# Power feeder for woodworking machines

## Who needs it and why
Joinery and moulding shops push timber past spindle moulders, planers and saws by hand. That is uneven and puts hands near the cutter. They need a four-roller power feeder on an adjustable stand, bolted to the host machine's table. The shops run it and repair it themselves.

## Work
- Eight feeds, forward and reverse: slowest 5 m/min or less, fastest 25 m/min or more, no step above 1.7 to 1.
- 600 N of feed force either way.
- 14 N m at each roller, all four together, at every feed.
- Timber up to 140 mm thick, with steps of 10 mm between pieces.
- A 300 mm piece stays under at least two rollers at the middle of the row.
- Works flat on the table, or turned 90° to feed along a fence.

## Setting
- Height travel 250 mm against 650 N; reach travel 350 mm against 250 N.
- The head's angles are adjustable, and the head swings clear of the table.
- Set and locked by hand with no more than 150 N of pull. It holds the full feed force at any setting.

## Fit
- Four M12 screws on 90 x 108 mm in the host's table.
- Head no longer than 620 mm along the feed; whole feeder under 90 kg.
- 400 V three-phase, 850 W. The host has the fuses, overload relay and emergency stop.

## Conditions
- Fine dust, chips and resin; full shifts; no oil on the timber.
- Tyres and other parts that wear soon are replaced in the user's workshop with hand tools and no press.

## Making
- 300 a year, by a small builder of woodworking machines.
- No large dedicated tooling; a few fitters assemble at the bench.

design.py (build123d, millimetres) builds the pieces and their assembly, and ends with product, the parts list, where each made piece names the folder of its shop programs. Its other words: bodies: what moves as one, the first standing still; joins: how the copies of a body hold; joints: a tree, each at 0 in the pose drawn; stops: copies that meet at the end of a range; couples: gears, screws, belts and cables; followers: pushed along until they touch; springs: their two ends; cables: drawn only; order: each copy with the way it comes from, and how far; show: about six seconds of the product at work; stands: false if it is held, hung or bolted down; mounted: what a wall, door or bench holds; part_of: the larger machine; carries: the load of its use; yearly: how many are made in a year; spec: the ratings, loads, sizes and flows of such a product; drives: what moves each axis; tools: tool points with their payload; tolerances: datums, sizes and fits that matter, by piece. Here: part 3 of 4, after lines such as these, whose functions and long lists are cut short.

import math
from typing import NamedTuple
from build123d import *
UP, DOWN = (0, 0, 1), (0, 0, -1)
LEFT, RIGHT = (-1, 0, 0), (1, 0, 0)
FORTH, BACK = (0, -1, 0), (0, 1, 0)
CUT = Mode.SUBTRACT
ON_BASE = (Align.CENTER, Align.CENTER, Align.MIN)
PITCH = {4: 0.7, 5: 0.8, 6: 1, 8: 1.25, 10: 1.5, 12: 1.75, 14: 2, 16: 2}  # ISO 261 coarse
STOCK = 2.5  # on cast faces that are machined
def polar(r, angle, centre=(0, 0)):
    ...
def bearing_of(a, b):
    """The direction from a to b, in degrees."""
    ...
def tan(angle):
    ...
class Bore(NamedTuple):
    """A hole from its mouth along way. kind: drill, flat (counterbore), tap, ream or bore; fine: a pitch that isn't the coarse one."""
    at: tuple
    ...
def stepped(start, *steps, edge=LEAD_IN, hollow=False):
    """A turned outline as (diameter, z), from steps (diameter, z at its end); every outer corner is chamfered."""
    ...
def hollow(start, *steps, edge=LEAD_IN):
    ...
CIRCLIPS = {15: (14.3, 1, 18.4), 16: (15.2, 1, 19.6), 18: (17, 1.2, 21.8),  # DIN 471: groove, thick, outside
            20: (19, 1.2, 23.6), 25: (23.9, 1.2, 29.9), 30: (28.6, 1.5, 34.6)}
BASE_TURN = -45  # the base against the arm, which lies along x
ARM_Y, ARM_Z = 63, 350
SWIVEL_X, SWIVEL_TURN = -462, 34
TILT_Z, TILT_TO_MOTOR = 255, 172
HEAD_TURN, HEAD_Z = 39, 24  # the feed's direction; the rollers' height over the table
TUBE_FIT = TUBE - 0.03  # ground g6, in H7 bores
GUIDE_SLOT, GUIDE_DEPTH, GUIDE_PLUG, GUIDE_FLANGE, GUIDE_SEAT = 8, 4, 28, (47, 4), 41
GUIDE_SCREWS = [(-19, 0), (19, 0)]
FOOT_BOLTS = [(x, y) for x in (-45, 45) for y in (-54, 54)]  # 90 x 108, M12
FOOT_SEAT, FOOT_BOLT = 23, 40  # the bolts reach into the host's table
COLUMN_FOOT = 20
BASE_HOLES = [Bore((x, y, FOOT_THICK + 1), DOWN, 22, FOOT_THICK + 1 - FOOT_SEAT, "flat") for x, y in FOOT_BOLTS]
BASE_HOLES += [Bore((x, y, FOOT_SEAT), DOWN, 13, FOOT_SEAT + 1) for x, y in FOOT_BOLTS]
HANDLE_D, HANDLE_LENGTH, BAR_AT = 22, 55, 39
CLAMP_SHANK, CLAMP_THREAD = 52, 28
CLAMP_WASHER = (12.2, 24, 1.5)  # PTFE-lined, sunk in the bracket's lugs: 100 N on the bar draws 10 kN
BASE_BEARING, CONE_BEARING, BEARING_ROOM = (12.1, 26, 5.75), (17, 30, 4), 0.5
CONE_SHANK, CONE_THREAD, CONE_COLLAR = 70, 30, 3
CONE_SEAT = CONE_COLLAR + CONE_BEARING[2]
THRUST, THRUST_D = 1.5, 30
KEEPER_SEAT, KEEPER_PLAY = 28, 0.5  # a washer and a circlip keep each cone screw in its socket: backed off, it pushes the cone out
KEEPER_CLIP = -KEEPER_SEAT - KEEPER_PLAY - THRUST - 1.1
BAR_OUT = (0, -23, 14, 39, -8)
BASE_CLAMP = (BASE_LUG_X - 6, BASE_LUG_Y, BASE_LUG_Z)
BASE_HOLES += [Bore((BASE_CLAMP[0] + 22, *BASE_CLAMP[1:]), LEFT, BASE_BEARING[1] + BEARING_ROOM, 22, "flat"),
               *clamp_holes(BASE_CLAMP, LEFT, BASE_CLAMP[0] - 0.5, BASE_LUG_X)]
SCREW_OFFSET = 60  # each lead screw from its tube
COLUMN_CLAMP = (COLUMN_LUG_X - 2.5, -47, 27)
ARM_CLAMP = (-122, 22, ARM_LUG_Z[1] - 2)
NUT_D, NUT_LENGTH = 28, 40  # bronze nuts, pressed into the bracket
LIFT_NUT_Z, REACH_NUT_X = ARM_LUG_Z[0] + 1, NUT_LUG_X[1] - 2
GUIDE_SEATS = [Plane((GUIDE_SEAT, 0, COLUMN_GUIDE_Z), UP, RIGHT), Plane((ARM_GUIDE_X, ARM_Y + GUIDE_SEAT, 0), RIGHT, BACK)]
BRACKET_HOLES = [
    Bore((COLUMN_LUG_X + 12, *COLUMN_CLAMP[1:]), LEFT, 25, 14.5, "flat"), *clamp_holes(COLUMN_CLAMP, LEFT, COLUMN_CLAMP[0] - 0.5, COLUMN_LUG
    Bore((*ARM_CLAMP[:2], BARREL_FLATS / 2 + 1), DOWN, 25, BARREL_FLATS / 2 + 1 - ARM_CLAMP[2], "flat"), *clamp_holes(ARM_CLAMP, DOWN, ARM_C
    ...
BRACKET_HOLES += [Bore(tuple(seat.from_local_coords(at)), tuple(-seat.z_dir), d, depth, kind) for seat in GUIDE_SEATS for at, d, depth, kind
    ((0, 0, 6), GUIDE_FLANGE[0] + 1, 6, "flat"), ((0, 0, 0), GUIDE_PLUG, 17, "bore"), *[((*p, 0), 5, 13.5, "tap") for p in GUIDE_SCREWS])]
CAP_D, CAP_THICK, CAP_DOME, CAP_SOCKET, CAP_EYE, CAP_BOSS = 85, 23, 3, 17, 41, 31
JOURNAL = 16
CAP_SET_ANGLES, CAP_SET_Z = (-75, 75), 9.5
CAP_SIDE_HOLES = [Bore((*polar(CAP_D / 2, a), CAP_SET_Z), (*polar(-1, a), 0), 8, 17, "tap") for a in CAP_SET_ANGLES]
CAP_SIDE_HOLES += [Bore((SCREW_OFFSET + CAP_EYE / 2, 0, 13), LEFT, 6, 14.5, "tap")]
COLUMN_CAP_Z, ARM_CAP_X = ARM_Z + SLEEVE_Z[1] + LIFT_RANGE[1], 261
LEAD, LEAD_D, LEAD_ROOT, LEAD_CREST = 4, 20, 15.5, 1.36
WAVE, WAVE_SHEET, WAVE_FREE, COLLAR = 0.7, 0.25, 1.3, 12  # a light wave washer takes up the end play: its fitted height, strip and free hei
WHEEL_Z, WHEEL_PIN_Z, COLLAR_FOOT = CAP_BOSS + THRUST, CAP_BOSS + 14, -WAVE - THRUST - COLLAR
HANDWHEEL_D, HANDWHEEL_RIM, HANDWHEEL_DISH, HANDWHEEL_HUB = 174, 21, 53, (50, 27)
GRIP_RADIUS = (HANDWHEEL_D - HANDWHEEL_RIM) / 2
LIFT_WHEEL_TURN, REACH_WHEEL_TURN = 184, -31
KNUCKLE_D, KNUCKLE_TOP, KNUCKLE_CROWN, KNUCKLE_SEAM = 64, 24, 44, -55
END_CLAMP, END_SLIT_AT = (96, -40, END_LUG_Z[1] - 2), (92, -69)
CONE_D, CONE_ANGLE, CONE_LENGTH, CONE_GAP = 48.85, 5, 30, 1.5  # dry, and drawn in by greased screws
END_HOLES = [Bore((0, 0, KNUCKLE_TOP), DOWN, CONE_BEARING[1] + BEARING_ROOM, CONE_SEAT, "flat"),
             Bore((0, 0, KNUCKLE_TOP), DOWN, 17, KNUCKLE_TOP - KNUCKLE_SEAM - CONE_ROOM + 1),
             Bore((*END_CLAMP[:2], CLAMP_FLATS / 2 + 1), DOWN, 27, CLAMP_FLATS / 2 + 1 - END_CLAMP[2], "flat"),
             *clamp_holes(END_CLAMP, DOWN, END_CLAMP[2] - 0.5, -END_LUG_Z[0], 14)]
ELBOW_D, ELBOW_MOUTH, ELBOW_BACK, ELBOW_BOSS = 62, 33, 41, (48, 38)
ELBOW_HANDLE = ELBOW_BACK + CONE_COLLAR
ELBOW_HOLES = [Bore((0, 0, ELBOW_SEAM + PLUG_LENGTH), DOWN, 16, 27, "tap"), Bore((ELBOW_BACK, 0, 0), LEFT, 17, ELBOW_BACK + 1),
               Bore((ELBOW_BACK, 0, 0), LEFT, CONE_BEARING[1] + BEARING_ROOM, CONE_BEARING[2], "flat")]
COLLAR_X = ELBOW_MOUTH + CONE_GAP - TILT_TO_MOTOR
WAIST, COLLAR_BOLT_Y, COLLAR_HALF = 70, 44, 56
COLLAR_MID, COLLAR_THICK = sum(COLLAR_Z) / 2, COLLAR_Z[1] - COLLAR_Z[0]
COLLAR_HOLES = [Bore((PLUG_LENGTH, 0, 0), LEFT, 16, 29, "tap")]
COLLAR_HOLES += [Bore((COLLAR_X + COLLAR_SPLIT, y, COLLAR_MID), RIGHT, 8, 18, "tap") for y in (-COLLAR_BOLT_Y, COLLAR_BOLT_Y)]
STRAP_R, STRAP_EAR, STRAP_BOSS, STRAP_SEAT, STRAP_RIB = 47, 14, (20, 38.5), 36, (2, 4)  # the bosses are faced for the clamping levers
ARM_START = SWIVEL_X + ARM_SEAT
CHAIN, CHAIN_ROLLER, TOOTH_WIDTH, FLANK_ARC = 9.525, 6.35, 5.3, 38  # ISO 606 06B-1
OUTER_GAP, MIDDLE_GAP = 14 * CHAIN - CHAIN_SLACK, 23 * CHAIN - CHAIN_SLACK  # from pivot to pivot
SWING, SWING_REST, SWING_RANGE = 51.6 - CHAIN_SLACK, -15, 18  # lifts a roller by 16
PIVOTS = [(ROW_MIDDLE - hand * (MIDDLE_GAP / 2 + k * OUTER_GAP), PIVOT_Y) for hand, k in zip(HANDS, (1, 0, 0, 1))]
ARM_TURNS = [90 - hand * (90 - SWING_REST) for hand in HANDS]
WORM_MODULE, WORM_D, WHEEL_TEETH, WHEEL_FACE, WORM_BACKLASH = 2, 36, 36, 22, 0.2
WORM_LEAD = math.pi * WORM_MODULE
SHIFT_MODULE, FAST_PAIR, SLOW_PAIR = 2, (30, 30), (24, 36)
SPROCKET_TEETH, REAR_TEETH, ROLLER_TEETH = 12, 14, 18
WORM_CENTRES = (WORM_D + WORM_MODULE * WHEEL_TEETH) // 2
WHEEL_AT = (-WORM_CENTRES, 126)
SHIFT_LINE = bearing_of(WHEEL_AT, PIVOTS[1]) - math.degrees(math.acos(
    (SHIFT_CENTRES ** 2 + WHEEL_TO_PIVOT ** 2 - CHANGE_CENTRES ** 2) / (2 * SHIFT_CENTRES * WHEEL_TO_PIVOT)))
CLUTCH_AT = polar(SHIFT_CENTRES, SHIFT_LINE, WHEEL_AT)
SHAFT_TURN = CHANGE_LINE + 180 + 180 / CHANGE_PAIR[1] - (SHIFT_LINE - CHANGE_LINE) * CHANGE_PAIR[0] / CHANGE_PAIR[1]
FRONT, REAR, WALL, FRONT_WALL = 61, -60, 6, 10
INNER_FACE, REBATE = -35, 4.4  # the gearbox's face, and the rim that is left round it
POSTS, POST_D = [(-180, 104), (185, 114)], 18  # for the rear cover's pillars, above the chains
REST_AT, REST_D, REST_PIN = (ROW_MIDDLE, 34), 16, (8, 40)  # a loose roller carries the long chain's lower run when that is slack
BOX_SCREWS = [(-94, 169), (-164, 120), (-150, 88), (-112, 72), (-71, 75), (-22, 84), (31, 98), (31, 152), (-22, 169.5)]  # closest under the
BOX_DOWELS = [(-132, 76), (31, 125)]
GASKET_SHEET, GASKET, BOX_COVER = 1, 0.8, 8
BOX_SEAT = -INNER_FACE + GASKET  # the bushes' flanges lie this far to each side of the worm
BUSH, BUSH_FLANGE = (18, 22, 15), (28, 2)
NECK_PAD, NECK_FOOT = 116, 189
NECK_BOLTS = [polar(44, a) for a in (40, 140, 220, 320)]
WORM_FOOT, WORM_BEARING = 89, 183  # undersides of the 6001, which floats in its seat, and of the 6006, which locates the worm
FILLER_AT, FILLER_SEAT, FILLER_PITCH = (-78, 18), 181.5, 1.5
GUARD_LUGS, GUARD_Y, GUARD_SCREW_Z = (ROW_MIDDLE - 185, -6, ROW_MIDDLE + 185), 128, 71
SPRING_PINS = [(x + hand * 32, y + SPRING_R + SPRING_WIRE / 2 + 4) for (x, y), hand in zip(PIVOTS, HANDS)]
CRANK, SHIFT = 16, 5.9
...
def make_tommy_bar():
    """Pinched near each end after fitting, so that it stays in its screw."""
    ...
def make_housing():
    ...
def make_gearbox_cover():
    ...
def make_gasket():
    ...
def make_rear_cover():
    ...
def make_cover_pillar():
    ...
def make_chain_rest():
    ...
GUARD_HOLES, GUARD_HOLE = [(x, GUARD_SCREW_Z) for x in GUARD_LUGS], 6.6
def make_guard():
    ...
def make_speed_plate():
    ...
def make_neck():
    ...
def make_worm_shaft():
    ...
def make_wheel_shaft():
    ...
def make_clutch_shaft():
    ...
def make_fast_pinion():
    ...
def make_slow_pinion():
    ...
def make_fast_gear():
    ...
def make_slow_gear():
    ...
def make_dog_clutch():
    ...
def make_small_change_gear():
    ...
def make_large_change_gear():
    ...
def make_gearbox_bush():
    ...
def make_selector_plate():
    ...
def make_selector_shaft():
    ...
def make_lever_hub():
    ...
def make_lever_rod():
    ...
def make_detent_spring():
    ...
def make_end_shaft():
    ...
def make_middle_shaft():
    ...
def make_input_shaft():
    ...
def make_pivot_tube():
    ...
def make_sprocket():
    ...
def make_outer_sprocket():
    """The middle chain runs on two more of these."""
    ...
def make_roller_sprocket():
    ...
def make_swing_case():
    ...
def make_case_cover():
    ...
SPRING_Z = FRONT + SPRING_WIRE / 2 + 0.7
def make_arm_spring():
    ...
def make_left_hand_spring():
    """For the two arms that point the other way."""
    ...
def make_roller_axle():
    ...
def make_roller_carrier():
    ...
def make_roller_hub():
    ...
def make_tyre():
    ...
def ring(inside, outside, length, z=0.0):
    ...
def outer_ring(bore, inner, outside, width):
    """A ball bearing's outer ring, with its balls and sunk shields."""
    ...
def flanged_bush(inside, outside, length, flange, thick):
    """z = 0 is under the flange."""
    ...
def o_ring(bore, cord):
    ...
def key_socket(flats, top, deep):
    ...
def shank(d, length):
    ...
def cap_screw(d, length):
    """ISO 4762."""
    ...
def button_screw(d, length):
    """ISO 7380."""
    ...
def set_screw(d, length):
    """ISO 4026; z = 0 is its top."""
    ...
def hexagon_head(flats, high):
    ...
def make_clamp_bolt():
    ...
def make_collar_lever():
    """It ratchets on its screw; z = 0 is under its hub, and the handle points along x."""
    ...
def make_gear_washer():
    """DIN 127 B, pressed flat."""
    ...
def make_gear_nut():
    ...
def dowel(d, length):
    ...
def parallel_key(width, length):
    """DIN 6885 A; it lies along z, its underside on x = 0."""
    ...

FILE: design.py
def circlip(size):
    """DIN 471; z = 0 is its groove's lower edge."""
    groove, thick, outside = CIRCLIPS[size]
    with BuildPart() as clip:
        with BuildSketch(Plane.XY.offset(0.05)):
            Circle(outside / 2)
            with Locations((-outside / 2 + 1, 0)):
                RectangleRounded(5, 9, 2)
            Circle(groove / 2, mode=CUT)
            with Locations((-outside / 2, 0)):
                Rectangle(outside, 1.5, mode=CUT)
            with Locations((-outside / 2 + 0.6, 2.6), (-outside / 2 + 0.6, -2.6)):
                Circle(0.85, mode=CUT)
        extrude(amount=thick)
    return clip.part


def make_worm():
    """Module 2, one start, right hand, straight flanks; z is the height over the rollers' underside."""
    with BuildPart() as worm:
        revolve(turned(stepped(WORM_Z[0], (WORM_TIP, WORM_Z[1]), (WORM_HUB, WORM_HUB_TOP), edge=0.3), hollow(WORM_Z[0], (WORM_SEAT, WORM_HUB_TOP))), Axis.Z)
        add(helical_groove(WORM_TIP, WORM_ROOT, WORM_LEAD, WORM_CREST, 20, *WORM_Z), mode=CUT)
        drill([WORM_PIN])
    return worm.part


def wheel_gap(z):
    """The worm wheel's tooth gap on +x, at z from the middle plane: all that the worm's thread sweeps there."""
    pitch, reach = WORM_MODULE * WHEEL_TEETH / 2, WORM_TIP / 2 + 0.2 * WORM_MODULE
    floor, top = WORM_CENTRES - math.sqrt(reach ** 2 - z ** 2), WHEEL_OUTSIDE / 2 + 0.2

    def flank(r, side):
        widest, turns = math.acos(min(floor / r, 1)), []
        for turn in (widest * k / 50 for k in range(-50, 51)):
            out = WORM_CENTRES - r * math.cos(turn)
            half = (WORM_LEAD / 2 + WORM_BACKLASH) / 2 - (math.hypot(out, z) - WORM_D / 2) * tan(20)
            turns.append(turn + (side * half + WORM_MODULE / 2 * math.atan2(z, out) - r * math.sin(turn)) / pitch)
        return (*polar(r, math.degrees(max(turns) if side > 0 else min(turns))), z)

    radii = [floor + (top - floor) * (0.04 + 0.96 * (k / 6) ** 1.5) for k in range(7)]
    one, other = [[flank(r, side) for r in radii] for side in (-1, 1)]
    return Wire([Edge.make_spline(one), Edge.make_line(one[-1], other[-1]), Edge.make_spline(other[::-1]), Edge.make_line(other[0], one[0])])


def make_worm_wheel():
    """Its throat wraps the worm, so that the teeth bear along lines."""
    gap = Solid.make_loft([wheel_gap(k * (WHEEL_FACE + 1) / 6) for k in range(-3, 4)])
    with BuildPart() as wheel:
        with BuildSketch(Plane.XZ):
            Rectangle(WHEEL_OUTSIDE / 2, WHEEL_FACE, align=(Align.MIN, Align.CENTER))
            with Locations((WORM_CENTRES, 0)):
                Circle(WORM_D / 2 - WORM_MODULE, mode=CUT)
        revolve(axis=Axis.Z)
        with PolarLocations(0, WHEEL_TEETH, 180 / WHEEL_TEETH):
            add(gap, mode=CUT)
        revolve(turned(stepped(0.05 - GEAR_IN, (WHEEL_HUB, GEAR_IN - 0.05))), Axis.Z)
        add(spun(hollow(0.05 - GEAR_IN, (WHEEL_SEAT, GEAR_IN - 0.05))), mode=CUT)
        keyway(*KEYWAY_TOP[WHEEL_SEAT])
    return wheel.part


def make_grease_nipple():
    """DIN 71412 A, M6."""
    with BuildPart() as nipple:
        add(hexagon_head(7, 3))
        revolve(turned([*shank(6, 5.5), (4.6, 0), (4.6, 5.5), (6.4, 7), (6.4, 8), (4, 10)]), Axis.Z)
    return nipple.part


def make_wave_washer():
    swing = (WAVE + 0.2 - WAVE_SHEET) / 2
    rims = [Edge.make_spline([(*polar(d / 2, a), swing * (1 + math.cos(math.radians(3 * a))) - 0.1) for a in range(0, 360, 10)], periodic=True) for d in (16.5, 22)]
    with BuildPart() as washer:
        add(Solid.extrude(Face.make_surface_from_curves(*rims), (0, 0, WAVE_SHEET)))
    return washer.part


def make_set_collar():
    """DIN 705 A, 16."""
    return turned_piece(stepped(0, (28, COLLAR)), hollow(0, (JOURNAL, COLLAR), edge=0.1), [Bore((14, 0, COLLAR / 2), LEFT, 6, 7)])


def make_handwheel():
    hub, long = HANDWHEEL_HUB
    with BuildPart() as wheel:
        add(spun([(hub - 2, 0), (hub, 1), (hub, long - 4), (hub - 8, long)]))
        with BuildSketch(Plane.XZ.rotated((0, 0, 60))):
            with Locations(Pos(GRIP_RADIUS, HANDWHEEL_DISH) * Rot(0, 0, 90)):
                Circle(HANDWHEEL_RIM / 2)
        revolve(axis=Axis.Z)
        add(spun([(16, HANDWHEEL_DISH + 3), (16, HANDWHEEL_DISH + 11.5)], (GRIP_RADIUS, 0, 0)))
        lean = math.degrees(math.atan2(HANDWHEEL_DISH - long + 10, GRIP_RADIUS - 14))
        ends = [Plane((x, 0, z), BACK, (math.cos(math.radians(lean)), 0, math.sin(math.radians(lean)))) for x, z in ((17, long - 10), (GRIP_RADIUS - 1, HANDWHEEL_DISH - 1))]
        for end, wide, thick in zip(ends, (12.5, 10), (6, 5.5)):
            with BuildSketch(end):
                Ellipse(wide, thick)
                with Locations((0, thick + 4), (0, -thick - 4)):  # a channel runs along each face
                    Circle(6, mode=CUT)
        spoke = loft(mode=Mode.PRIVATE)
        with PolarLocations(0, 3):
            add(spoke)
        drill([Bore((0, 0, 0), UP, JOURNAL, long + 8, "flat"), Bore((0, hub / 2 + 1, WHEEL_PIN_Z - WHEEL_Z), FORTH, 6, hub + 2),
               Bore((GRIP_RADIUS, 0, HANDWHEEL_DISH + 11.5), DOWN, 10, 15, "flat")])
    return wheel.part


def make_wheel_grip():
    with BuildPart() as grip:
        with BuildSketch(Plane.XZ):
            with BuildLine():
                Polyline((8, 3), (6.5, 3), (6.5, 0), (5, 0), (5, -13), (0, -13), (0, 71), (8.5, 71), (9.6, 70))
                ThreePointArc((9.6, 70), (11, 50), (8, 3))
            make_face()
        revolve(axis=Axis.Z)
    return grip.part


def make_lever_grip():
    with BuildPart() as grip:
        with BuildSketch(Plane.XZ):
            with BuildLine():
                Polyline((0, 35), (0, GRIP_THREAD), (4, GRIP_THREAD), (4, 0), (6.5, 0), (9, 26))
                RadiusArc((9, 26), (0, 35), -9)
            make_face()
        revolve(axis=Axis.Z)
    return grip.part


def make_cover_knob():
    with BuildPart() as knob:
        revolve(turned([*shank(8, 16), *stepped(0, (30, 6), edge=0.6)]), Axis.Z)
        with PolarLocations(15.3, 30):
            Cylinder(0.8, 6, align=ON_BASE, mode=CUT)
    return knob.part


def make_filler_plug():
    with BuildPart() as plug:
        revolve(turned([*shank(16, 12), (22, 0), (22, 9), (19, 10.5)]), Axis.Z)
        with PolarLocations(11.6, 12):
            with Locations((0, 0, 3)):
                Cylinder(1.3, 10, align=ON_BASE, mode=CUT)
    return plug.part


def make_breather():
    with BuildPart() as valve:
        add(hexagon_head(13, 5))
        revolve(turned([*shank(10, 7), (10, 5), (12, 5), (12, 13), (10, 14)]), Axis.Z)
        drill([Bore((0, 0, -7), UP, 4, 18, "flat"), Bore((6, 0, 8), LEFT, 2, 12, "flat")])
    return valve.part


def make_rest_screw():
    """ISO 7379; z = 0 is the end of its shoulder."""
    d, long = REST_PIN
    with BuildPart() as screw:
        revolve(turned([*shank(6, 11), (d - 0.02, 0), (d - 0.02, long), (13, long), (13, long + 5), (12, long + 5.5)]), Axis.Z)
        key_socket(4, long + 5.5, 3.3)
    return screw.part


def make_level_plug():
    """DIN 908, M10 x 1, with its sealing ring."""
    with BuildPart() as plug:
        revolve(turned([*shank(10, 7), (14, 0), (14, 3.5), (13, 4)]), Axis.Z)
        key_socket(5, 4, 5)
    return plug.part


def make_detent_ball():
    with BuildPart() as ball:
        Sphere(DETENT_BALL / 2)
    return ball.part


def roller_chain(teeth, apart, turns):
    """ISO 606 06B-1 with its straight plates, closed round two sprockets on x."""
    pins, _ = chain_pins(teeth, apart, turns)
    with BuildPart() as chain:
        for k, (near, far) in enumerate(((2.9, 4.2), (4.2, 5.3))):
            with BuildSketch(mode=Mode.PRIVATE) as plates:
                with Locations(*[Pos((a[0] + b[0]) / 2, (a[1] + b[1]) / 2) * Rot(0, 0, bearing_of(a, b))
                                 for a, b in list(zip(pins, pins[1:] + pins[:1]))[k::2]]):
                    SlotCenterToCenter(CHAIN, 8.2 - 0.4 * k)
            extrude([face.moved(Pos(0, 0, z)) for face in plates.faces() for z in (near, -far)], far - near, UP)
        pin = spun([(3.3, -6.5), (3.3, -3.5), (CHAIN_ROLLER - 0.2, -3.5), (CHAIN_ROLLER - 0.2, 3.5), (3.3, 3.5), (3.3, 6.5)])
        with Locations(*pins):
            add(pin)
    return chain.part


def make_motor_frame():
    """Finned frame with its stator, end shields and earth stud."""
    with BuildPart() as frame:
        revolve(turned([(MOTOR_SPIGOT - 0.05, MOTOR_FOOT - 3), (MOTOR_SPIGOT - 0.05, MOTOR_FOOT), (MOTOR_D, MOTOR_FOOT), (MOTOR_D, MOTOR_TOP), (60, MOTOR_TOP), (52, MOTOR_TOP + 10)],
                       [(20.1, MOTOR_FOOT - 3), (20.1, 266), (100, 266), (100, 286), (71, 286), (71, 356), (100, 356), (100, 376), (20.1, 376), (20.1, MOTOR_TOP + 10)]), Axis.Z)
        fin = [(MOTOR_D / 2 - 1, FIN_Z[0] - 6), (FIN_D / 2, FIN_Z[0] + 4), (FIN_D / 2, FIN_Z[1] + 6), (MOTOR_D / 2 - 1, FIN_Z[1] + 6)]
        fin = extrude(rounded(fin, 0, Plane.XZ), 1.3, both=True, mode=Mode.PRIVATE)
        with Locations(*[Rot(0, 0, a) for a in range(-135, 136, 9)]):
            add(fin)
        with Locations(*[Rot(0, 0, a) * Pos(MOTOR_D / 2, 0, MOTOR_TOP + 2) for a in LUG_TURNS]):
            Box(COWL_D - 2.4 - MOTOR_D - 0.5, 10, 20)
        out, wide, high = SHIELD_LUG
        lug = extrude(oblong((50, out), (-wide / 2, wide / 2), 6, Plane.XY.offset(MOTOR_FOOT)), high, UP, mode=Mode.PRIVATE)
        boss = spun([(9.5, high - 1), (9.5, high + 11), (5, high + 11), (5, high + 15)], (SHIELD_SCREW_R, 0, MOTOR_FOOT))
        with Locations(*[Rot(0, 0, a) for a in LUG_TURNS]):
            add([lug, boss])
        extrude(oblong((-28, 28), (274, 345), 5, Plane.YZ.offset(PAD_X)), 22, RIGHT)
        add(spun([(STUD, -1), (STUD, STUD_LENGTH)], (PAD_X, *EARTH_STUD), LEFT))
        drill([*[Bore((*p, MOTOR_TOP), DOWN, 6.6, MOTOR_TOP - MOTOR_FOOT + 1) for p in MOTOR_BOLTS], *MOTOR_THREADS])
    return frame.part


COWL_SCREWS = [((*polar(COWL_D / 2, a), COWL_SCREW_Z), (*polar(1, a), 0)) for a in LUG_TURNS]
MOTOR_THREADS = [Bore(at, tuple(-v for v in out), 4, 12, "flat") for at, out in COWL_SCREWS] + [Bore((PAD_X, y, z), RIGHT, 4, 10, "flat") for y, z in PAD_SCREWS]


def board_outline(grown, x):
    wide, high = 1.5 * TERMINAL_PITCH + grown, TERMINAL_PITCH + grown
    return oblong((-wide, wide), (BOARD_Z - high, BOARD_Z + high), 2, Plane.YZ.offset(x))


def make_terminal_board():
    """Each stud stands in a cell of its own."""
    with BuildPart() as board:
        extrude(board_outline(0.75, PAD_X), BOARD_THICK + STUD_LENGTH / 2, LEFT)
        with BuildSketch(Plane.YZ.offset(PAD_X - BOARD_THICK)):
            with Locations(*TERMINALS):
                RectangleRounded(TERMINAL_PITCH - 1.5, TERMINAL_PITCH - 1.5, 1.5)
        extrude(amount=STUD_LENGTH, dir=LEFT, mode=CUT)
        add([spun([(STUD, -1), (STUD, STUD_LENGTH)], (PAD_X - BOARD_THICK, y, z), LEFT) for y, z in TERMINALS])
    return board.part


def make_motor_rotor():
    """Cage, fan and shaft with its key."""
    with BuildPart() as rotor:
        revolve(turned([(MOTOR_SHAFT - 1, MOTOR_FOOT - 43), (MOTOR_SHAFT - 0.02, MOTOR_FOOT - 42.5), (MOTOR_SHAFT - 0.02, MOTOR_FOOT - 3), (20, MOTOR_FOOT - 3), (20, 266.1), (26, 266.1),
                        (26, 286), (70, 286), (70, 356), (26, 356), (26, 375.9), (20, 375.9), (20, 402), (104, 402), (104, 405), (32, 412), (32, 436)]), Axis.Z)
        with PolarLocations(33, 7):
            with Locations((0, 0, 404)):
                Box(38, 2, 28, align=ON_BASE)
        with Locations((MOTOR_SHAFT / 2 - 3.5, 0, WORM_TOP - 16)):
            add(parallel_key(6, 30))
    return rotor.part


def make_fan_cowl():
    r, (low, high) = COWL_D / 2, COWL_Z
    with BuildPart() as cowl:
        for wall, mode in ((0, Mode.ADD), (1.2, CUT)):
            with BuildSketch(Plane.XZ):
                with BuildLine():
                    Polyline((r - wall, high - 34), (r - wall, low), (0, low), (0, high - wall), (r - 20 - wall, high - wall), (r - 19 - wall, high - 3 - wall / 2))
                    RadiusArc((r - 19 - wall, high - 3 - wall / 2), (r - wall, high - 34), COWL_R + 4 - wall)
                make_face()
            revolve(axis=Axis.Z, mode=mode)
        revolve(turned([(COWL_D + 1.6, low), (COWL_D + 1.6, low + 3), (COWL_D - 0.6, low + 5)], [(COWL_D - 1, low), (COWL_D - 1, low + 5)]), Axis.Z)
        with BuildSketch(Plane.XY.offset(high - 3)):
            with Locations(*[(11 * i, 11 * j) for i in range(-4, 5) for j in range(-4, 5) if 1 < math.hypot(i, j) < 4.5]):
                Rectangle(8, 8)
        extrude(amount=5, mode=CUT)
        drill([Bore(at, tuple(-v for v in out), 4.5, 3) for at, out in COWL_SCREWS])
    return cowl.part


RATING_PLATE, PLATE_RIVET_INSET = (34, 62), 4


def make_rating_plate():
    r, (wide, high) = FIN_D / 2, RATING_PLATE
    with BuildPart() as plate:
        revolve(rounded([(r + 0.02, 0), (r + 0.7, 0), (r + 0.7, high), (r + 0.02, high)], 0, Plane.XZ), Axis.Z, math.degrees(wide / r))
        rivets = [(math.degrees(along / r), z) for along in (PLATE_RIVET_INSET, wide - PLATE_RIVET_INSET) for z in (PLATE_RIVET_INSET, high - PLATE_RIVET_INSET)]
        add([spun([(4, 0.4), (3.6, 1.3), (2, 1.8)], (*polar(r, a), z), (*polar(1, a), 0)) for a, z in rivets])
    return plate.part


def box_outline(inset, x):
    return oblong((inset - BOX_WIDTH / 2, BOX_WIDTH / 2 - inset), (BOX_Z[0] + inset, BOX_Z[1] - inset), 5 - inset, Plane.YZ.offset(x))


BOX_THREADS = [Bore((BOX_X[0] + BOX_LID, y, z), RIGHT, 4, 12, "flat") for y, z in LID_SCREWS]


def make_switch_box():
    front, rear = BOX_X[0] + BOX_LID, BOX_X[1]
    with BuildPart() as box:
        extrude(box_outline(0, front), 30, RIGHT)
        extrude(box_outline(0.7, front), rear - front, RIGHT)
        extrude(oblong((-28, 28), (274, 350), 5, Plane.YZ.offset(PAD_X)), PAD_X - rear + 1, LEFT)
        extrude(box_outline(3, front), rear - front - 2.5, RIGHT, mode=CUT)
        extrude(oblong((-25.5, 25.5), (277, 343), 3, Plane.YZ.offset(PAD_X - 3)), 20, LEFT, mode=CUT)
        extrude(oblong((-12, 12), (276, BOARD_Z), 3, Plane.YZ.offset(PAD_X)), 10, LEFT, mode=CUT)
        extrude(board_outline(1.5, PAD_X), 5, LEFT, mode=CUT)
        add([spun([(8.6, 0), (8.6, 16)], (front, y, z), RIGHT) for y, z in LID_SCREWS])
        add(spun([(25, 1), (25, 9)], (INLET_AT[0], BOX_WIDTH / 2, INLET_AT[1]), FORTH))
        drill([*BOX_THREADS, *[Bore((PAD_X, y, z), LEFT, 4.5, 4) for y, z in PAD_SCREWS], Bore((SWITCH_X, 0, BOX_Z[1]), DOWN, 10, 5),
               Bore((INLET_AT[0], BOX_WIDTH / 2, INLET_AT[1]), FORTH, 20, 10, "flat")])
    return box.part


def make_box_lid():
    with BuildPart() as lid:
        extrude(box_outline(0, BOX_X[0]), BOX_LID, RIGHT)
        fillet(lid.faces().sort_by(Axis.X)[0].edges(), 1.5)
        extrude(oblong((-20, 20), (BOX_Z[0] + 4, BOX_Z[1] - 4), 3, Plane.YZ.offset(BOX_X[0] + 3)), BOX_LID, RIGHT, mode=CUT)
        drill([Bore((BOX_X[0], y, z), RIGHT, d, depth, "flat") for y, z in LID_SCREWS for d, depth in ((7.4, 4), (4.5, BOX_LID))])
    return lid.part


SWITCH_TERMINALS = [(SWITCH_X + x, y) for x in (-14, 0, 14) for y in (-TERMINAL_PITCH, 0, TERMINAL_PITCH)]  # mains, then low and high speed


def make_cam_switch():
    with BuildPart() as switch:
        with Locations((SWITCH_X, 0, SWITCH_FOOT)):
            Box(42, 42, BOX_Z[1] - 3 - SWITCH_FOOT, align=ON_BASE)
            Cylinder(5, BOX_Z[1] - SWITCH_FOOT + 3, align=ON_BASE)
        add([spun([(4, -1), (4, 3)], (*p, SWITCH_FOOT), DOWN) for p in SWITCH_TERMINALS])
        drill([Bore((SWITCH_X, 0, BOX_Z[1] + 3), DOWN, 6.1, 20, "flat")])
    return switch.part


def make_switch_plate():
    with BuildPart() as plate:
        extrude(oblong((SWITCH_X - 24, SWITCH_X + 24), (-24, 24), 3, Plane.XY.offset(BOX_Z[1])), 4, UP)
        drill([Bore((SWITCH_X, 0, BOX_Z[1] + 4), DOWN, 10, 5)])
    return plate.part


def make_switch_knob():
    with BuildPart() as knob:
        revolve(turned([(6, -20.8), (6, 0.2), (28, 0.2), (26, 6)]), Axis.Z)
        extrude(rounded([(-14, 4), (15, 4), (13, 21), (-22, 22), (-22, 11), (-16, 10)], 1.5, Plane.XZ), 4.5, both=True)
    return knob.part


def make_mains_inlet():
    """Keyed, three poles and a leading earth; z = 0 is the box's face."""
    with BuildPart() as inlet:
        revolve(turned([(20, -10), (20, 0), (27, 0), (27, 3), (23, 3), (23, 14)], [(0, -10), (0, 2), (18, 2), (18, 14)]), Axis.Z)
        add([spun([(2.5, -13), (2.5, tip)], (*p, 0)) for p, tip in zip(INLET_PINS, (13, 10, 10, 10))])
        with Locations((8.5, 0, 8)):
            Box(2, 2, 12)
    return inlet.part


INLET_PINS = [polar(5, 45 + 90 * k) for k in range(4)]


# ---------------------------------------------------------------- Places
FLIP = Rot(180, 0, 0)
TABLE = Pos(0, 0, FOOT_BOLT - FOOT_SEAT)
BASE = TABLE * Rot(0, 0, BASE_TURN)
COLUMN = TABLE * Pos(0, 0, COLUMN_FOOT)
BRACKET = TABLE * Pos(0, 0, ARM_Z)
CAPS = [TABLE * Pos(0, 0, COLUMN_CAP_Z) * Rot(0, 0, 180), TABLE * Pos(ARM_CAP_X, ARM_Y, ARM_Z) * Rot(0, 90, 0)]
WHEELS = [cap * Pos(SCREW_OFFSET, 0, 0) * Rot(0, 0, turn) for cap, turn in zip(CAPS, (LIFT_WHEEL_TURN, REACH_WHEEL_TURN))]
SCREWS = [wheel * Rot(0, 0, 90) for wheel in WHEELS]
SET_COLLARS = [screw * Pos(0, 0, COLLAR_FOOT) * Rot(0, 0, turn) for screw, turn in zip(SCREWS, (110, 0))]
NUT_ON_SCREW = [ARM_Z + LIFT_NUT_Z - COLUMN_CAP_Z, REACH_NUT_X - NUT_LENGTH - ARM_CAP_X]
NUTS = [screw * Pos(0, 0, z) * Rot(0, 0, 360 * z / LEAD + 180) for screw, z in zip(SCREWS, NUT_ON_SCREW)]
ARM_END = TABLE * Pos(SWIVEL_X, ARM_Y, ARM_Z)
ELBOW = TABLE * Pos(SWIVEL_X, ARM_Y, TILT_Z) * Rot(0, 0, SWIVEL_TURN)
COLLAR_AT = ELBOW * Pos(-ELBOW_MOUTH - CONE_GAP, 0, 0)
STRAP = COLLAR_AT * Pos(COLLAR_X, 0, COLLAR_MID)
HEAD = TABLE * Pos(*polar(-TILT_TO_MOTOR, SWIVEL_TURN, (SWIVEL_X, ARM_Y)), HEAD_Z) * Rot(0, 0, HEAD_TURN)
SIDE = HEAD * Rot(90, 0, 0)
MOTOR = HEAD * Rot(0, 0, MOTOR_TURN)
WORM = HEAD * Rot(0, 0, 180 - 360 * WHEEL_AT[1] / WORM_LEAD - WHEEL_TEETH * SHIFT_LINE)
WHEEL_AXIS, CLUTCH_AXIS = [SIDE * Pos(*at) * Rot(0, 0, SHIFT_LINE) for at in (WHEEL_AT, CLUTCH_AT)]
FREE_GEAR_TURNS = (8.5 * 360 / FAST_PAIR[1], 0.5 * 360 / SLOW_PAIR[1])  # a gap to each pinion's tooth, and a pocket to the dogs
SHAFTS = [SIDE * Pos(*at) * Rot(0, 0, SHAFT_TURN) for at in PIVOTS]
CASES = [SIDE * Pos(*at) * Rot(0, 0, turn) for at, turn in zip(PIVOTS, ARM_TURNS)]
AXLES = [case * Pos(SWING, 0, 0) for case in CASES]
CARRIERS = [axle * Rot(0, 0, ROLLER_PHASE + turn) for axle, turn in zip(AXLES, (100, 140, 80, 0))]
SEAT = SIDE * SELECTOR.location
LEVER = SEAT * Rot(0, 0, -LEVER_THROW)
DETENT = LEVER * Pos(*polar(DETENT_R, DETENT_ANGLE))
BOX_COVER_AT = SIDE * Pos(0, 0, -BOX_SEAT)


def facing(at, way, turn=0):
    """A place whose z points along way."""
    return Plane(at, z_dir=way).location * Rot(0, 0, turn)


def bar_along(frame, at, way, bar):
    """A clamp screw's place: z along way, its bar's hole along bar."""
    return frame * Plane(at, bar, way).location


CLAMPS = [bar_along(BASE, BASE_CLAMP, RIGHT, (0, *polar(1, 143))), bar_along(BRACKET, COLUMN_CLAMP, RIGHT, (0, *polar(1, 108))),
          bar_along(BRACKET, ARM_CLAMP, UP, (*polar(1, 106), 0))]
CONES = [bar_along(ARM_END, (0, 0, KNUCKLE_TOP), UP, (*polar(1, -14), 0)), bar_along(ELBOW, (ELBOW_HANDLE, 0, 0), RIGHT, (0, *polar(1, 152)))]
HANDLES = [at * Pos(0, 0, under[2]) for at, under in zip(CLAMPS, (BASE_BEARING, CLAMP_WASHER, CLAMP_WASHER))] + CONES
BARS = [handle * Pos(out, 0, BAR_AT) * Rot(0, 90, 0) for handle, out in zip(HANDLES, BAR_OUT)]
GUIDES = [BRACKET * seat.location for seat in GUIDE_SEATS]
CAP_SETS = [cap * facing((*polar(TUBE_FIT / 2 + 12, a), CAP_SET_Z), (*polar(1, a), 0)) for cap in CAPS for a in CAP_SET_ANGLES]
CAP_NIPPLES = [cap * facing(CAP_SIDE_HOLES[-1].at, RIGHT) for cap in CAPS]
ROD = LEVER * facing((*polar(ROD_FOOT, LEVER_TURN), LEVER_Z), (*polar(1, LEVER_TURN), 0))
INLET = MOTOR * Pos(INLET_AT[0], BOX_WIDTH / 2, INLET_AT[1]) * Rot(-90, 0, 0)
COWL_AT = [MOTOR * facing(at, out) for at, out in COWL_SCREWS]


def key_on(axis, d, middle):
    return axis * Pos(d / 2 - KEY_DEPTH[KEYWAY_TOP[d][0]], 0, middle)


if __name__ == "__main__":
    tube_cap, screw_nut, clamp_screw, cone_screw, tommy_bar = make_tube_cap(), make_screw_nut(), make_clamp_screw(), make_cone_screw(), make_tommy_bar()
    handwheel, wheel_grip, set_collar, nipple = make_handwheel(), make_wheel_grip(), make_set_collar(), make_grease_nipple()
    pivot_tube, swing_case, case_cover, arm_spring = make_pivot_tube(), make_swing_case(), make_case_cover(), make_arm_spring()
    roller_axle, roller_carrier, roller_hub, tyre = make_roller_axle(), make_roller_carrier(), make_roller_hub(), make_tyre()
    sprocket, outer_sprocket, roller_sprocket, left_hand_spring = make_sprocket(), make_outer_sprocket(), make_roller_sprocket(), make_left_hand_spring()
    end_shaft, guide_key, cover_pillar, cover_knob = make_end_shaft(), make_guide_key(), make_cover_pillar(), make_cover_knob()
    gear_washer, gear_nut, wave_washer, box_bush = make_gear_washer(), make_gear_nut(), make_wave_washer(), make_gearbox_bush()
    foot_bolt, collar_lever, neck_screw, roller_screw = cap_screw(12, FOOT_BOLT), make_collar_lever(), cap_screw(8, 20), cap_screw(8, 20)
    motor_bolt, box_screw, small_screw, lid_screw = cap_screw(6, 150), cap_screw(5, 16), cap_screw(4, 10), cap_screw(4, 12)
    guard_screw, sprocket_screw, case_screw, plate_screw = button_screw(6, 16), button_screw(5, 16), button_screw(4, 10), button_screw(4, 14)
    cap_set, collar_set, guide_screw = set_screw(8, 12), set_screw(6, 6), button_screw(5, 12)
    thrust_washer, clamp_washer, axle_washer, shim = ring(JOURNAL + 0.2, THRUST_D, THRUST), ring(*CLAMP_WASHER), ring(*AXLE_WASHER), ring(SHAFT, SHIM_D, SHIM)
    tube_bush, case_bush, cone_bearing = ring(*TUBE_BUSH), flanged_bush(*CASE_BUSH, *CASE_BUSH_FLANGE), ring(*CONE_BEARING)
    wheel_pin, spring_pin, box_dowel = dowel(6, 50), dowel(8, 20), dowel(5, 16)
    short_key, end_key, long_key = parallel_key(5, SHORT_KEY), parallel_key(6, END_KEY), parallel_key(6, LONG_KEY)

    cone_clip, front_clip, shaft_clip, pivot_clip, axle_clip = [circlip(size) for size in (16, FRONT_SEAT, SHAFT, PIVOT_JOURNAL, AXLE)]
    swing_chain = roller_chain(SWING_TEETH, SWING, (SHAFT_TURN - SWING_REST, ROLLER_PHASE))
    outer_chain, middle_chain = [roller_chain((REAR_TEETH, REAR_TEETH), gap, (SHAFT_TURN, SHAFT_TURN)) for gap in (OUTER_GAP, MIDDLE_GAP)]
    row = SPROCKET_LENGTH / 2
    assembly = Compound(children=[
        BASE * make_base(),  # Base-1
        *[BASE * Pos(*p, FOOT_SEAT) * foot_bolt for p in FOOT_BOLTS],  # Foot bolt
        COLUMN * make_column(),  # Column-1
        BRACKET * make_cross_bracket(),  # Cross bracket-1
        TABLE * Pos(ARM_START, ARM_Y, ARM_Z) * Rot(0, 90, 0) * Rot(0, 0, 90) * make_arm(),  # Arm-1
        *[at * guide_key for at in GUIDES],  # Guide key
        *[at * Pos(*p, GUIDE_FLANGE[1]) * guide_screw for at in GUIDES for p in GUIDE_SCREWS],  # Guide screw
        *[at * tube_cap for at in CAPS],  # Tube cap
        *[at * cap_set for at in CAP_SETS],  # Cap set screw
        *[at * nipple for at in CAP_NIPPLES],  # Grease nipple
        SCREWS[0] * make_lift_screw(),  # Lift screw-1
        SCREWS[1] * make_reach_screw(),  # Reach screw-1
        *[at * screw_nut for at in NUTS],  # Screw nut
        *[at * set_collar for at in SET_COLLARS],  # Set collar
        *[at * facing((JOURNAL / 2 + 5.98, 0, COLLAR / 2), RIGHT) * collar_set for at in SET_COLLARS],  # Collar set screw
        *[at * Pos(0, 0, z) * thrust_washer for at in SCREWS for z in (-THRUST, CAP_BOSS)],  # Thrust washer
        *[at * Pos(0, 0, COLLAR_FOOT + COLLAR) * wave_washer for at in SCREWS],  # Wave washer
        *[at * Pos(0, 0, WHEEL_Z) * handwheel for at in WHEELS],  # Handwheel
        *[at * facing((-25, 0, WHEEL_PIN_Z), RIGHT) * wheel_pin for at in SCREWS],  # Wheel pin
        *[at * Pos(GRIP_RADIUS, 0, WHEEL_Z + HANDWHEEL_DISH + 11.5) * wheel_grip for at in WHEELS],  # Wheel grip
        *[at * clamp_screw for at in HANDLES[:3]],  # Clamp screw
        CLAMPS[0] * ring(*BASE_BEARING),  # Base bearing-1
        *[at * clamp_washer for at in CLAMPS[1:]],  # Clamp washer
        *[at * cone_screw for at in CONES],  # Cone screw
        *[at * Pos(0, 0, -CONE_SEAT) * cone_bearing for at in CONES],  # Cone bearing
        *[at * Pos(0, 0, -KEEPER_SEAT - KEEPER_PLAY - THRUST) * thrust_washer for at in CONES],  # Thrust washer
        *[at * Pos(0, 0, KEEPER_CLIP) * cone_clip for at in CONES],  # Cone circlip
        *[at * tommy_bar for at in BARS],  # Tommy bar
        ARM_END * make_arm_end(),  # Arm end-1
        ARM_END * Pos(*END_CLAMP) * make_clamp_bolt(),  # Clamp bolt-1
        ELBOW * make_elbow(),  # Elbow-1
        COLLAR_AT * make_motor_collar(),  # Motor collar-1
        STRAP * make_collar_cap(),  # Collar cap-1
        *[bar_along(STRAP, (-STRAP_SEAT, side * COLLAR_BOLT_Y, 0), LEFT, (0, side, 0)) * collar_lever for side in (-1, 1)],  # Collar lever

        SIDE * make_housing(),  # Housing-1
        SIDE * make_guard(),  # Guard-1
        *[SIDE * facing((x, GUARD_Y + GUARD_SHEET, z), BACK) * guard_screw for x, z in GUARD_HOLES],  # Guard screw
        SIDE * Pos(0, 0, COVER_RIM) * make_rear_cover(),  # Rear cover-1
        *[SIDE * Pos(*p, INNER_FACE) * FLIP * cover_pillar for p in POSTS],  # Cover pillar
        *[SIDE * Pos(*p, COVER_RIM - COVER_DEPTH) * FLIP * cover_knob for p in POSTS],  # Cover knob
        SIDE * facing((FILLER_AT[0], FILLER_SEAT, FILLER_AT[1]), BACK) * make_filler_plug(),  # Filler plug-1
        SEAT * Pos(0, 0, (REAR - STOCK) * tan(1)) * Rot(1, 0, 0) * make_speed_plate(),  # Speed plate-1
        HEAD * make_neck(),  # Neck-1
        *[HEAD * Pos(*p, NECK_SCREW_Z) * neck_screw for p in NECK_BOLTS],  # Neck screw
        HEAD * Pos(0, 0, NECK_FOOT + 0.975) * o_ring(55, 2.5),  # Neck O-ring-1
        HEAD * ring(30, 47, 7, NECK_SHOULDER - 20),  # Worm seal-1

        MOTOR * make_motor_frame(),  # Motor frame-1
        WORM * make_motor_rotor(),  # Motor rotor-1
        MOTOR * Pos(0, 0, 290) * Rot(0, 0, 240) * make_rating_plate(),  # Rating plate-1
        MOTOR * make_terminal_board(),  # Terminal board-1
        *[MOTOR * Pos(*p, MOTOR_TOP) * motor_bolt for p in MOTOR_BOLTS],  # Motor bolt
        MOTOR * make_fan_cowl(),  # Fan cowl-1
        *[at * case_screw for at in COWL_AT],  # Cowl screw
        MOTOR * make_switch_box(),  # Switch box-1
        *[MOTOR * facing((PAD_X - 3, y, z), LEFT) * small_screw for y, z in PAD_SCREWS],  # Box screw
        MOTOR * make_box_lid(),  # Box lid-1
        *[MOTOR * facing((BOX_X[0] + 4, y, z), LEFT) * lid_screw for y, z in LID_SCREWS],  # Lid screw
        MOTOR * make_cam_switch(),  # Cam switch-1
        MOTOR * make_switch_plate(),  # Switch plate-1
        MOTOR * Pos(SWITCH_X, 0, BOX_Z[1] + 4) * make_switch_knob(),  # Switch knob-1
        INLET * make_mains_inlet(),  # Mains inlet-1

        WORM * make_worm_shaft(),  # Worm shaft-1
        WORM * make_worm(),  # Worm-1
        WORM * facing((-WORM_PIN_LENGTH / 2, 0, WORM_PIN.at[2]), RIGHT) * dowel(WORM_PIN.d, WORM_PIN_LENGTH),  # Worm pin-1
        WORM * Pos(0, 0, WORM_FOOT) * ring(12, 17.1, 8),  # Foot bearing inner-1
        HEAD * Pos(0, 0, WORM_FOOT) * outer_ring(12, 17.1, 28, 8),  # Foot bearing outer-1
        WORM * Pos(0, 0, WORM_BEARING) * ring(30, 38, 13),  # Worm bearing inner-1
        HEAD * Pos(0, 0, WORM_BEARING) * outer_ring(30, 38, 55, 13),  # Worm bearing outer-1
        WORM * Pos(0, 0, WORM_CLIP) * circlip(30),  # Worm circlip-1
        WHEEL_AXIS * make_wheel_shaft(),  # Wheel shaft-1
        key_on(WHEEL_AXIS, WHEEL_SEAT, 0) * parallel_key(6, WHEEL_KEY),  # Wheel key-1
        WHEEL_AXIS * make_worm_wheel(),  # Worm wheel-1
        WHEEL_AXIS * Pos(0, 0, GEAR_IN) * make_fast_pinion(),  # Fast pinion-1
        WHEEL_AXIS * Pos(0, 0, -GEAR_OUT) * make_slow_pinion(),  # Slow pinion-1
        CLUTCH_AXIS * make_clutch_shaft(),  # Clutch shaft-1
        key_on(CLUTCH_AXIS, CLUTCH_SEAT, 0) * parallel_key(6, CLUTCH_KEY),  # Clutch key-1
        CLUTCH_AXIS * Pos(0, 0, SHIFT) * make_dog_clutch(),  # Dog clutch-1
        CLUTCH_AXIS * Pos(0, 0, GEAR_OUT) * Rot(0, 0, FREE_GEAR_TURNS[0]) * FLIP * make_fast_gear(),  # Fast gear-1
        CLUTCH_AXIS * Pos(0, 0, -GEAR_OUT) * Rot(0, 0, FREE_GEAR_TURNS[1]) * make_slow_gear(),  # Slow gear-1
        *[at * side * Pos(0, 0, -BOX_SEAT) * box_bush for side in (FLIP, Pos()) for at in (WHEEL_AXIS, CLUTCH_AXIS)],  # Gearbox bush
        BOX_COVER_AT * make_gearbox_cover(),  # Gearbox cover-1
        BOX_COVER_AT * Pos(0, 0, (GASKET - GASKET_SHEET) / 2) * make_gasket(),  # Gasket-1
        BOX_COVER_AT * Pos(*CLUTCH_AT) * ring(BUSH[0], COVER_SEAL, 7, COVER_BOSS_TOP),  # Shaft seal-1
        BOX_COVER_AT * Pos(*LEVEL_AT, -BOX_COVER) * FLIP * make_level_plug(),  # Level plug-1
        BOX_COVER_AT * Pos(*BREATHER_AT, -BOX_COVER) * FLIP * make_breather(),  # Breather-1
        *[SIDE * Pos(*p, INNER_FACE - 8) * box_dowel for p in BOX_DOWELS],  # Gearbox dowel
        *[BOX_COVER_AT * Pos(*p, 5 - BOX_COVER) * FLIP * box_screw for p in BOX_SCREWS],  # Gearbox screw
        CLUTCH_AXIS * Pos(0, 0, NUT_Z) * make_small_change_gear(),  # Small change gear-1
        SHAFTS[1] * Pos(0, 0, NUT_Z) * make_large_change_gear(),  # Large change gear-1
        *[at * Pos(0, 0, NUT_Z) * FLIP * gear_washer for at in (CLUTCH_AXIS, SHAFTS[1])],  # Gear washer
        *[at * Pos(0, 0, NUT_Z - GEAR_WASHER) * FLIP * gear_nut for at in (CLUTCH_AXIS, SHAFTS[1])],  # Gear nut

        SEAT * make_selector_plate(),  # Selector plate-1
        SEAT * Pos(0, 0, PLATE_SEAL + 1.325) * o_ring(39.5, 2),  # Plate O-ring-1
        *[SEAT * Pos(*p, PLATE_TOP) * plate_screw for p in SELECTOR_SCREWS],  # Plate screw
        LEVER * make_selector_shaft(),  # Selector shaft-1
        LEVER * Pos(0, 0, SHAFT_SEAL + 1.325) * o_ring(12.5, 2),  # Selector O-ring-1
        LEVER * Pos(CRANK, 0, SELECTOR_PIN_TIP) * dowel(*SELECTOR_PIN),  # Selector pin-1
        LEVER * make_lever_hub(),  # Lever hub-1
        ROD * make_lever_rod(),  # Lever rod-1
        ROD * Pos(0, 0, ROD_LENGTH) * make_lever_grip(),  # Lever grip-1
        DETENT * Pos(0, 0, BALL_Z) * make_detent_ball(),  # Detent ball-1
        DETENT * Pos(0, 0, DETENT_SPRING_Z) * make_detent_spring(),  # Detent spring-1

        *[at * pivot_tube for at in CASES],  # Pivot tube
        *[at * Pos(0, 0, z) * tube_bush for z in (CASE_FLOOR - TUBE_BUSH[2], TUBE_END) for at in CASES],  # Tube bush
        *[at * Pos(0, 0, PIVOT_CLIP) * pivot_clip for at in CASES],  # Pivot circlip
        *[SHAFTS[k] * end_shaft for k in (0, 3)],  # End shaft
        SHAFTS[1] * make_input_shaft(),  # Input shaft-1
        SHAFTS[2] * make_middle_shaft(),  # Middle shaft-1
        *[at * Pos(0, 0, z) * shim for z in (CASE_FLOOR + 0.1, TUBE_END - 0.1 - SHIM) for at in SHAFTS],  # Shim
        *[key_on(at, *FRONT_KEY[:2]) * short_key for at in SHAFTS],  # Short key
        *[key_on(at, *END_KEYS[1][:2]) * end_key for at in SHAFTS[::3]],  # End key
        *[key_on(at, *MIDDLE_KEYS[1][:2]) * long_key for at in SHAFTS[1:3]],  # Long key
        *[at * Pos(0, 0, FRONT_SPROCKET) * sprocket for at in SHAFTS],  # Sprocket
        *[at * Pos(0, 0, FRONT_CLIP) * front_clip for at in SHAFTS],  # Front circlip
        *[at * Pos(0, 0, REAR_SPROCKETS[0]) * outer_sprocket for at in SHAFTS],  # Outer sprocket
        *[at * Pos(0, 0, REAR_SPROCKETS[1]) * outer_sprocket for at in SHAFTS[1:3]],  # Middle sprocket
        *[SHAFTS[k] * Pos(0, 0, REAR_CLIPS[k == 2]) * shaft_clip for k in (0, 2, 3)],  # Shaft circlip
        *[SIDE * Pos(*PIVOTS[k], REAR_SPROCKETS[0] + row) * outer_chain for k in (0, 2)],  # Outer chain
        SIDE * Pos(*PIVOTS[1], REAR_SPROCKETS[1] + row) * middle_chain,  # Middle chain-1
        SIDE * Pos(*REST_AT, INNER_FACE) * FLIP * make_chain_rest(),  # Chain rest-1
        SIDE * Pos(*REST_AT, INNER_FACE) * FLIP * make_rest_screw(),  # Rest screw-1

        *[at * swing_case for at in CASES],  # Swing case
        *[at * Pos(0, 0, CASE_SEAT) * case_bush for at in CASES],  # Case bush
        *[at * Pos(0, 0, CASE_RIM) * case_cover for at in CASES],  # Case cover
        *[at * Pos(*p, CASE_RIM + SHEET) * case_screw for at in CASES for p in CASE_SCREWS],  # Case screw
        *[SIDE * Pos(*p, SPRING_Z) * arm_spring for p in PIVOTS[:2]],  # Arm spring
        *[SIDE * Pos(*p, SPRING_Z) * left_hand_spring for p in PIVOTS[2:]],  # Left hand spring
        *[SIDE * Pos(*p, FRONT - FRONT_WALL) * spring_pin for p in SPRING_PINS],  # Spring pin
        *[at * Pos(0, 0, FRONT_SPROCKET + FRONT_LENGTH / 2) * swing_chain for at in CASES],  # Swing chain
        *[at * roller_axle for at in AXLES],  # Roller axle
        *[at * Pos(0, 0, AXLE_END) * nipple for at in AXLES],  # Grease nipple
        *[at * Pos(0, 0, AXLE_CLIP - AXLE_WASHER[2]) * axle_washer for at in AXLES],  # Axle washer
        *[at * Pos(0, 0, AXLE_CLIP) * axle_clip for at in AXLES],  # Axle circlip
        *[at * roller_carrier for at in CARRIERS],  # Roller carrier
        *[at * Pos(0, 0, ROLLER_SPROCKET_Z) * roller_sprocket for at in CARRIERS],  # Roller sprocket
        *[at * Pos(*p, ROLLER_SPROCKET_Z) * FLIP * sprocket_screw for at in CARRIERS for p in SPROCKET_BOLTS],  # Sprocket screw
        *[at * Pos(0, 0, ROLLER_BACK) * roller_hub for at in CARRIERS],  # Roller hub
        *[at * Pos(0, 0, ROLLER_BACK) * tyre for at in CARRIERS],  # Tyre
        *[at * Pos(*p, ROLLER_BACK + HUB_WEB[1]) * roller_screw for at in CARRIERS for p in ROLLER_BOLTS],  # Roller screw
    ])


# ---------------------------------------------------------------- Product
def point(frame, *at):
    return [round(v, 3) for v in (frame * Pos(*at)).position]


def way_of(frame, way=UP):
    return [round(v, 6) for v in (frame * Pos(*way)).position - frame.position]


def copies(name, *numbers):
    return [f"{name}-{n}" for n in numbers]


def all_of(name, count):
    return copies(name, *range(1, count + 1))


def one(*names):
    return [f"{name}-1" for name in names]


def pair(k):
    return 2 * k - 1, 2 * k


def tapped(holes, kind="tap"):
    return [{"male": False, "d": h.d, "pitch": h.pitch, "from": list(h.at), "to": list(Vector(h.at) + Vector(h.way) * h.depth)} for h in holes if h.kind == kind]


def thread(d, z0, z1, male=True, fine=0):
    return {"male": male, "d": d, "pitch": fine or PITCH[d], "from": [0, 0, z0], "to": [0, 0, z1]}


def made(name, material, finish, **more):
    return {name: {"folder": name.lower().replace(" ", "_"), "material": material, "finish": finish, **more}}


def bought(name, what, finish=None, material=None, grams=None, **more):
    return {name: {key: v for key, v in {"bought": what, "finish": finish, "material": material, "grams": grams, **more}.items() if v is not None}}


def hinge(name, on, moves, frame, **more):
    return {"name": name, "type": "hinge", "on": on, "moves": moves, "at": point(frame, 0, 0, 0), "axis": way_of(frame), **more}


def slide(name, on, moves, frame, **more):
    return {**hinge(name, on, moves, frame, **more), "type": "slide"}


def put(names, frame=Pos(), way=UP, travel=40, **more):
    return {"put": [names] if isinstance(names, str) else names, "from": way_of(frame, way), "travel": travel, **more}


def group(name, first, *steps):
    return {"group": name, "steps": [{"put": [first]}, *steps]}


def wire(finish, *points):
    return {"d": 2.8, "finish": finish, "through": [["head", point(MOTOR, *at), way_of(MOTOR, way)] for at, way in points]}


IRON, ALLOY, STEEL, FREE_CUTTING, GEAR_STEEL = "cast iron", "aluminium A356", "steel C45", "free-cutting steel 11SMnPb30", "case-hardening steel 16MnCr5"
WHITE, BRIGHT, BLACK, BARE = "#e9e9e6 paint", "zinc steel", "blackened steel", "steel"
MOTOR_NAME = "motor IEC 80, three-phase 400 V, pole-changing 1500/3000 rpm, 740/850 W, with self-holding thermal protectors, through-bolt mounting"
SWITCH_NAME = "cam switch 400 V 16 A, reversing and pole-changing, 2-1-0-1-2, with one-hole panel fixing"
BOX_NAME = "switch enclosure IP54, 105 x 62 x 60, for an IEC 80 terminal pad"
WHEEL_NAME = "three-spoke handwheel 175, bore 16 H7, with grip"
ARMS = (1, 2, 3, 4)
SHAFT_NAMES = ["End shaft-1", "Input shaft-1", "Middle shaft-1", "End shaft-2"]
ARM_SPRINGS = [*all_of("Arm spring", 2), *all_of("Left hand spring", 2)]
REAR_KEYS = ["End key-1", "Long key-1", "Long key-2", "End key-2"]
SHAFT_ENDS = [["Shaft circlip-1"], ["Middle sprocket-1", "Large change gear-1", "Gear washer-2", "Gear nut-2"], ["Middle sprocket-2", "Shaft circlip-2"], ["Shaft circlip-3"]]

PIECES = [
    made("Base", IRON, WHITE, threads=tapped(BASE_HOLES)),
    made("Column", "mild steel S235", BARE),
    made("Arm", "mild steel S235", BARE),
    made("Cross bracket", IRON, WHITE, threads=tapped(BRACKET_HOLES)),
    made("Tube cap", IRON, WHITE, threads=tapped(CAP_SIDE_HOLES)),
    made("Lift screw", STEEL, BRIGHT),
    made("Reach screw", STEEL, BRIGHT),
    made("Screw nut", "phosphor bronze", "bronze"),
    made("Clamp screw", "alloy steel 42CrMo4", BRIGHT, threads=[thread(12, -CLAMP_SHANK, CLAMP_THREAD - CLAMP_SHANK)]),
    made("Cone screw", FREE_CUTTING, BRIGHT, threads=[thread(16, -CONE_SHANK, CONE_THREAD - CONE_SHANK)]),
    made("Tommy bar", STEEL, BARE, set=True),
    made("Arm end", IRON, WHITE, threads=tapped(END_HOLES)),
    made("Elbow", IRON, WHITE, threads=tapped(ELBOW_HOLES)),
    made("Motor collar", IRON, WHITE, threads=tapped(COLLAR_HOLES)),
    made("Collar cap", IRON, WHITE),
    made("Housing", ALLOY, WHITE, threads=tapped(HOUSING_HOLES)),
    made("Guard", "steel DC01", "black paint"),
    made("Rear cover", "ABS", "#b9babd plastic"),
    made("Cover pillar", FREE_CUTTING, BRIGHT, threads=[thread(8, -13, -2.5), *tapped(PILLAR_HOLES)]),
    made("Speed plate", "aluminium 5052-H32", "black paint"),
    made("Neck", "aluminium 6061-T6", "aluminium", threads=tapped(NECK_HOLES)),
    made("Worm shaft", GEAR_STEEL, BARE),
    made("Guide key", "alloy steel 42CrMo4", BLACK),
    made("Wheel shaft", STEEL, BARE),
    made("Clutch shaft", "alloy steel 42CrMo4", BARE, threads=[thread(12, SHAFT_TIP, SHAFT_TAIL[0][1])]),
    *[made(name, GEAR_STEEL, BARE) for name in ("Fast pinion", "Slow pinion", "Fast gear", "Slow gear", "Dog clutch")],
    *[made(name, GEAR_STEEL, BLACK) for name in ("Small change gear", "Large change gear")],
    made("Gearbox cover", "aluminium 6061-T6", "aluminium", threads=tapped(BOX_COVER_HOLES)),
    made("Gearbox bush", "phosphor bronze", "bronze"),
    made("Gasket", "rubber NBR", "black rubber"),
    made("Selector plate", "brass C360", "chrome"),
    made("Selector shaft", STEEL, BARE, threads=tapped(SELECTOR_HOLES)),
    made("Lever hub", FREE_CUTTING, "chrome"),
    made("Lever rod", FREE_CUTTING, "chrome", threads=[thread(8, *span) for span in ROD_THREADS]),
    made("Detent spring", "spring steel", BARE),
    made("Pivot tube", STEEL, BARE),
    *[made(name, "alloy steel 42CrMo4", BARE) for name in ("End shaft", "Middle shaft")],
    made("Input shaft", "alloy steel 42CrMo4", BARE, threads=[thread(12, SHAFT_TIP, SHAFT_TAIL[0][1])]),
    *[made(name, STEEL, BLACK) for name in ("Sprocket", "Roller sprocket")],

    made("Middle sprocket", STEEL, BLACK, folder="outer_sprocket"),
    made("Swing case", ALLOY, "aluminium", threads=tapped(CASE_HOLES)),
    made("Case cover", "steel DC01", BRIGHT),
    made("Arm spring", "spring steel", BLACK),
    made("Roller axle", "alloy steel 42CrMo4", BLACK, threads=tapped(AXLE_HOLES)),
    made("Roller carrier", IRON, BLACK, threads=tapped(CARRIER_HOLES)),
    made("Roller hub", "aluminium 6061-T6", "aluminium"),
    made("Tyre", "rubber NR", "#a8202c rubber"),
    made("Outer sprocket", STEEL, BLACK),
    made("Left hand spring", "spring steel", BLACK),
    made("Chain rest", "acetal (POM)", "white plastic"),

    bought("Foot bolt", f"ISO4762 M12x{FOOT_BOLT}", BLACK, hosted=True),
    bought("Collar lever", "adjustable clamping lever 80, M8 x 50", "black paint", BARE, 140, threads=[thread(8, 0, -50)]),
    bought("Neck screw", "ISO4762 M8x20", BLACK),
    bought("Roller screw", "ISO4762 M8x20", BRIGHT),
    bought("Motor bolt", "ISO4762 M6x150"),
    bought("Gearbox screw", "ISO4762 M5x16"),
    bought("Box screw", "ISO4762 M4x10"),
    bought("Lid screw", "ISO4762 M4x12", BLACK),
    bought("Guard screw", "ISO7380 M6x16", BLACK),
    bought("Sprocket screw", "ISO7380 M5x16"),
    bought("Case screw", "ISO7380 M4x10"),
    bought("Cowl screw", "ISO7380 M4x10", BRIGHT),
    bought("Plate screw", "ISO7380 M4x14", BRIGHT),
    bought("Clamp bolt", "ISO4017 M14x60", BLACK),
    bought("Cap set screw", "ISO4026 M8x12", BLACK),
    bought("Collar set screw", "ISO4026 M6x6", BLACK),
    bought("Guide screw", "ISO7380 M5x12", BLACK),
    bought("Gear nut", "ISO4035 M12", BRIGHT),
    bought("Gear washer", "lock washer DIN 127 B 12", BLACK, "spring steel"),
    bought("Wave washer", f"wave spring washer 16.5 x 22 x {WAVE_SHEET}, {WAVE_FREE} high when free", BLACK, "spring steel", flexible=True),
    bought("Spring pin", "ISO2338 8x20"),
    bought("Gearbox dowel", "ISO2338 5x16"),
    bought("Selector pin", f"hardened dowel pin ISO 8734 {SELECTOR_PIN[0]} x {SELECTOR_PIN[1]}", BARE, "bearing steel 100Cr6"),
    bought("Wheel pin", "spring pin ISO 8752 6 x 50", BLACK, "spring steel"),
    bought("Worm pin", f"spring pin ISO 8752 5 x {WORM_PIN_LENGTH}", BLACK, "spring steel"),
    bought("Worm", "stock worm, module 2, one start, right hand, case-hardened and ground, bore 18", BARE, GEAR_STEEL),
    bought("Worm wheel", "stock worm wheel, module 2, 36 teeth, throated, CuSn12, bore 22 with keyway", "bronze", "phosphor bronze"),
    *[bought(name, f"parallel key DIN 6885 A {w} x {w} x {length}", BARE, STEEL) for name, w, length in (
        ("Short key", 5, SHORT_KEY), ("End key", 6, END_KEY), ("Long key", 6, LONG_KEY), ("Wheel key", 6, WHEEL_KEY), ("Clutch key", 6, CLUTCH_KEY))],
    *[bought(f"{name} circlip", f"circlip DIN 471 {size} x {CIRCLIPS[size][1]}", BLACK, "spring steel", flexible=True) for name, size in (
        ("Front", FRONT_SEAT), ("Cone", 16), ("Shaft", SHAFT), ("Axle", AXLE), ("Pivot", PIVOT_JOURNAL), ("Worm", 30))],
    bought("Set collar", "set collar DIN 705 A 16", BRIGHT, BARE, threads=tapped([Bore((14, 0, COLLAR / 2), LEFT, 6, 6, "tap")])),
    bought("Thrust washer", "bronze thrust washer ISO 6525 16 x 30 x 1.5", "bronze", "phosphor bronze"),
    bought("Clamp washer", "PTFE-lined thrust washer ISO 6525 12 x 24 x 1.5", "bronze", "phosphor bronze"),
    bought("Base bearing", "needle thrust bearing AXK 1226 with washers AS 1226 and LS 1226, 12 x 26 x 5.75", BARE, "bearing steel 100Cr6"),
    bought("Cone bearing", "needle thrust bearing AXK 1730 with two washers AS 1730, 17 x 30 x 4", BARE, "bearing steel 100Cr6"),
    bought("Axle washer", "bronze thrust washer 20 x 26 x 1.5", "bronze", "phosphor bronze"),
    bought("Shim", "shim ring DIN 988 18 x 25 x 1", BARE, "spring steel"),
    bought("Tube bush", "self-lubricating bush ISO 3547 18 x 20 x 20", "bronze", "phosphor bronze"),
    bought("Case bush", "flanged self-lubricating bush ISO 3547 25 x 28 x 21.5", "bronze", "phosphor bronze"),
    *[bought(f"Foot bearing {part}", "BEARING 6001") for part in ("inner", "outer")],
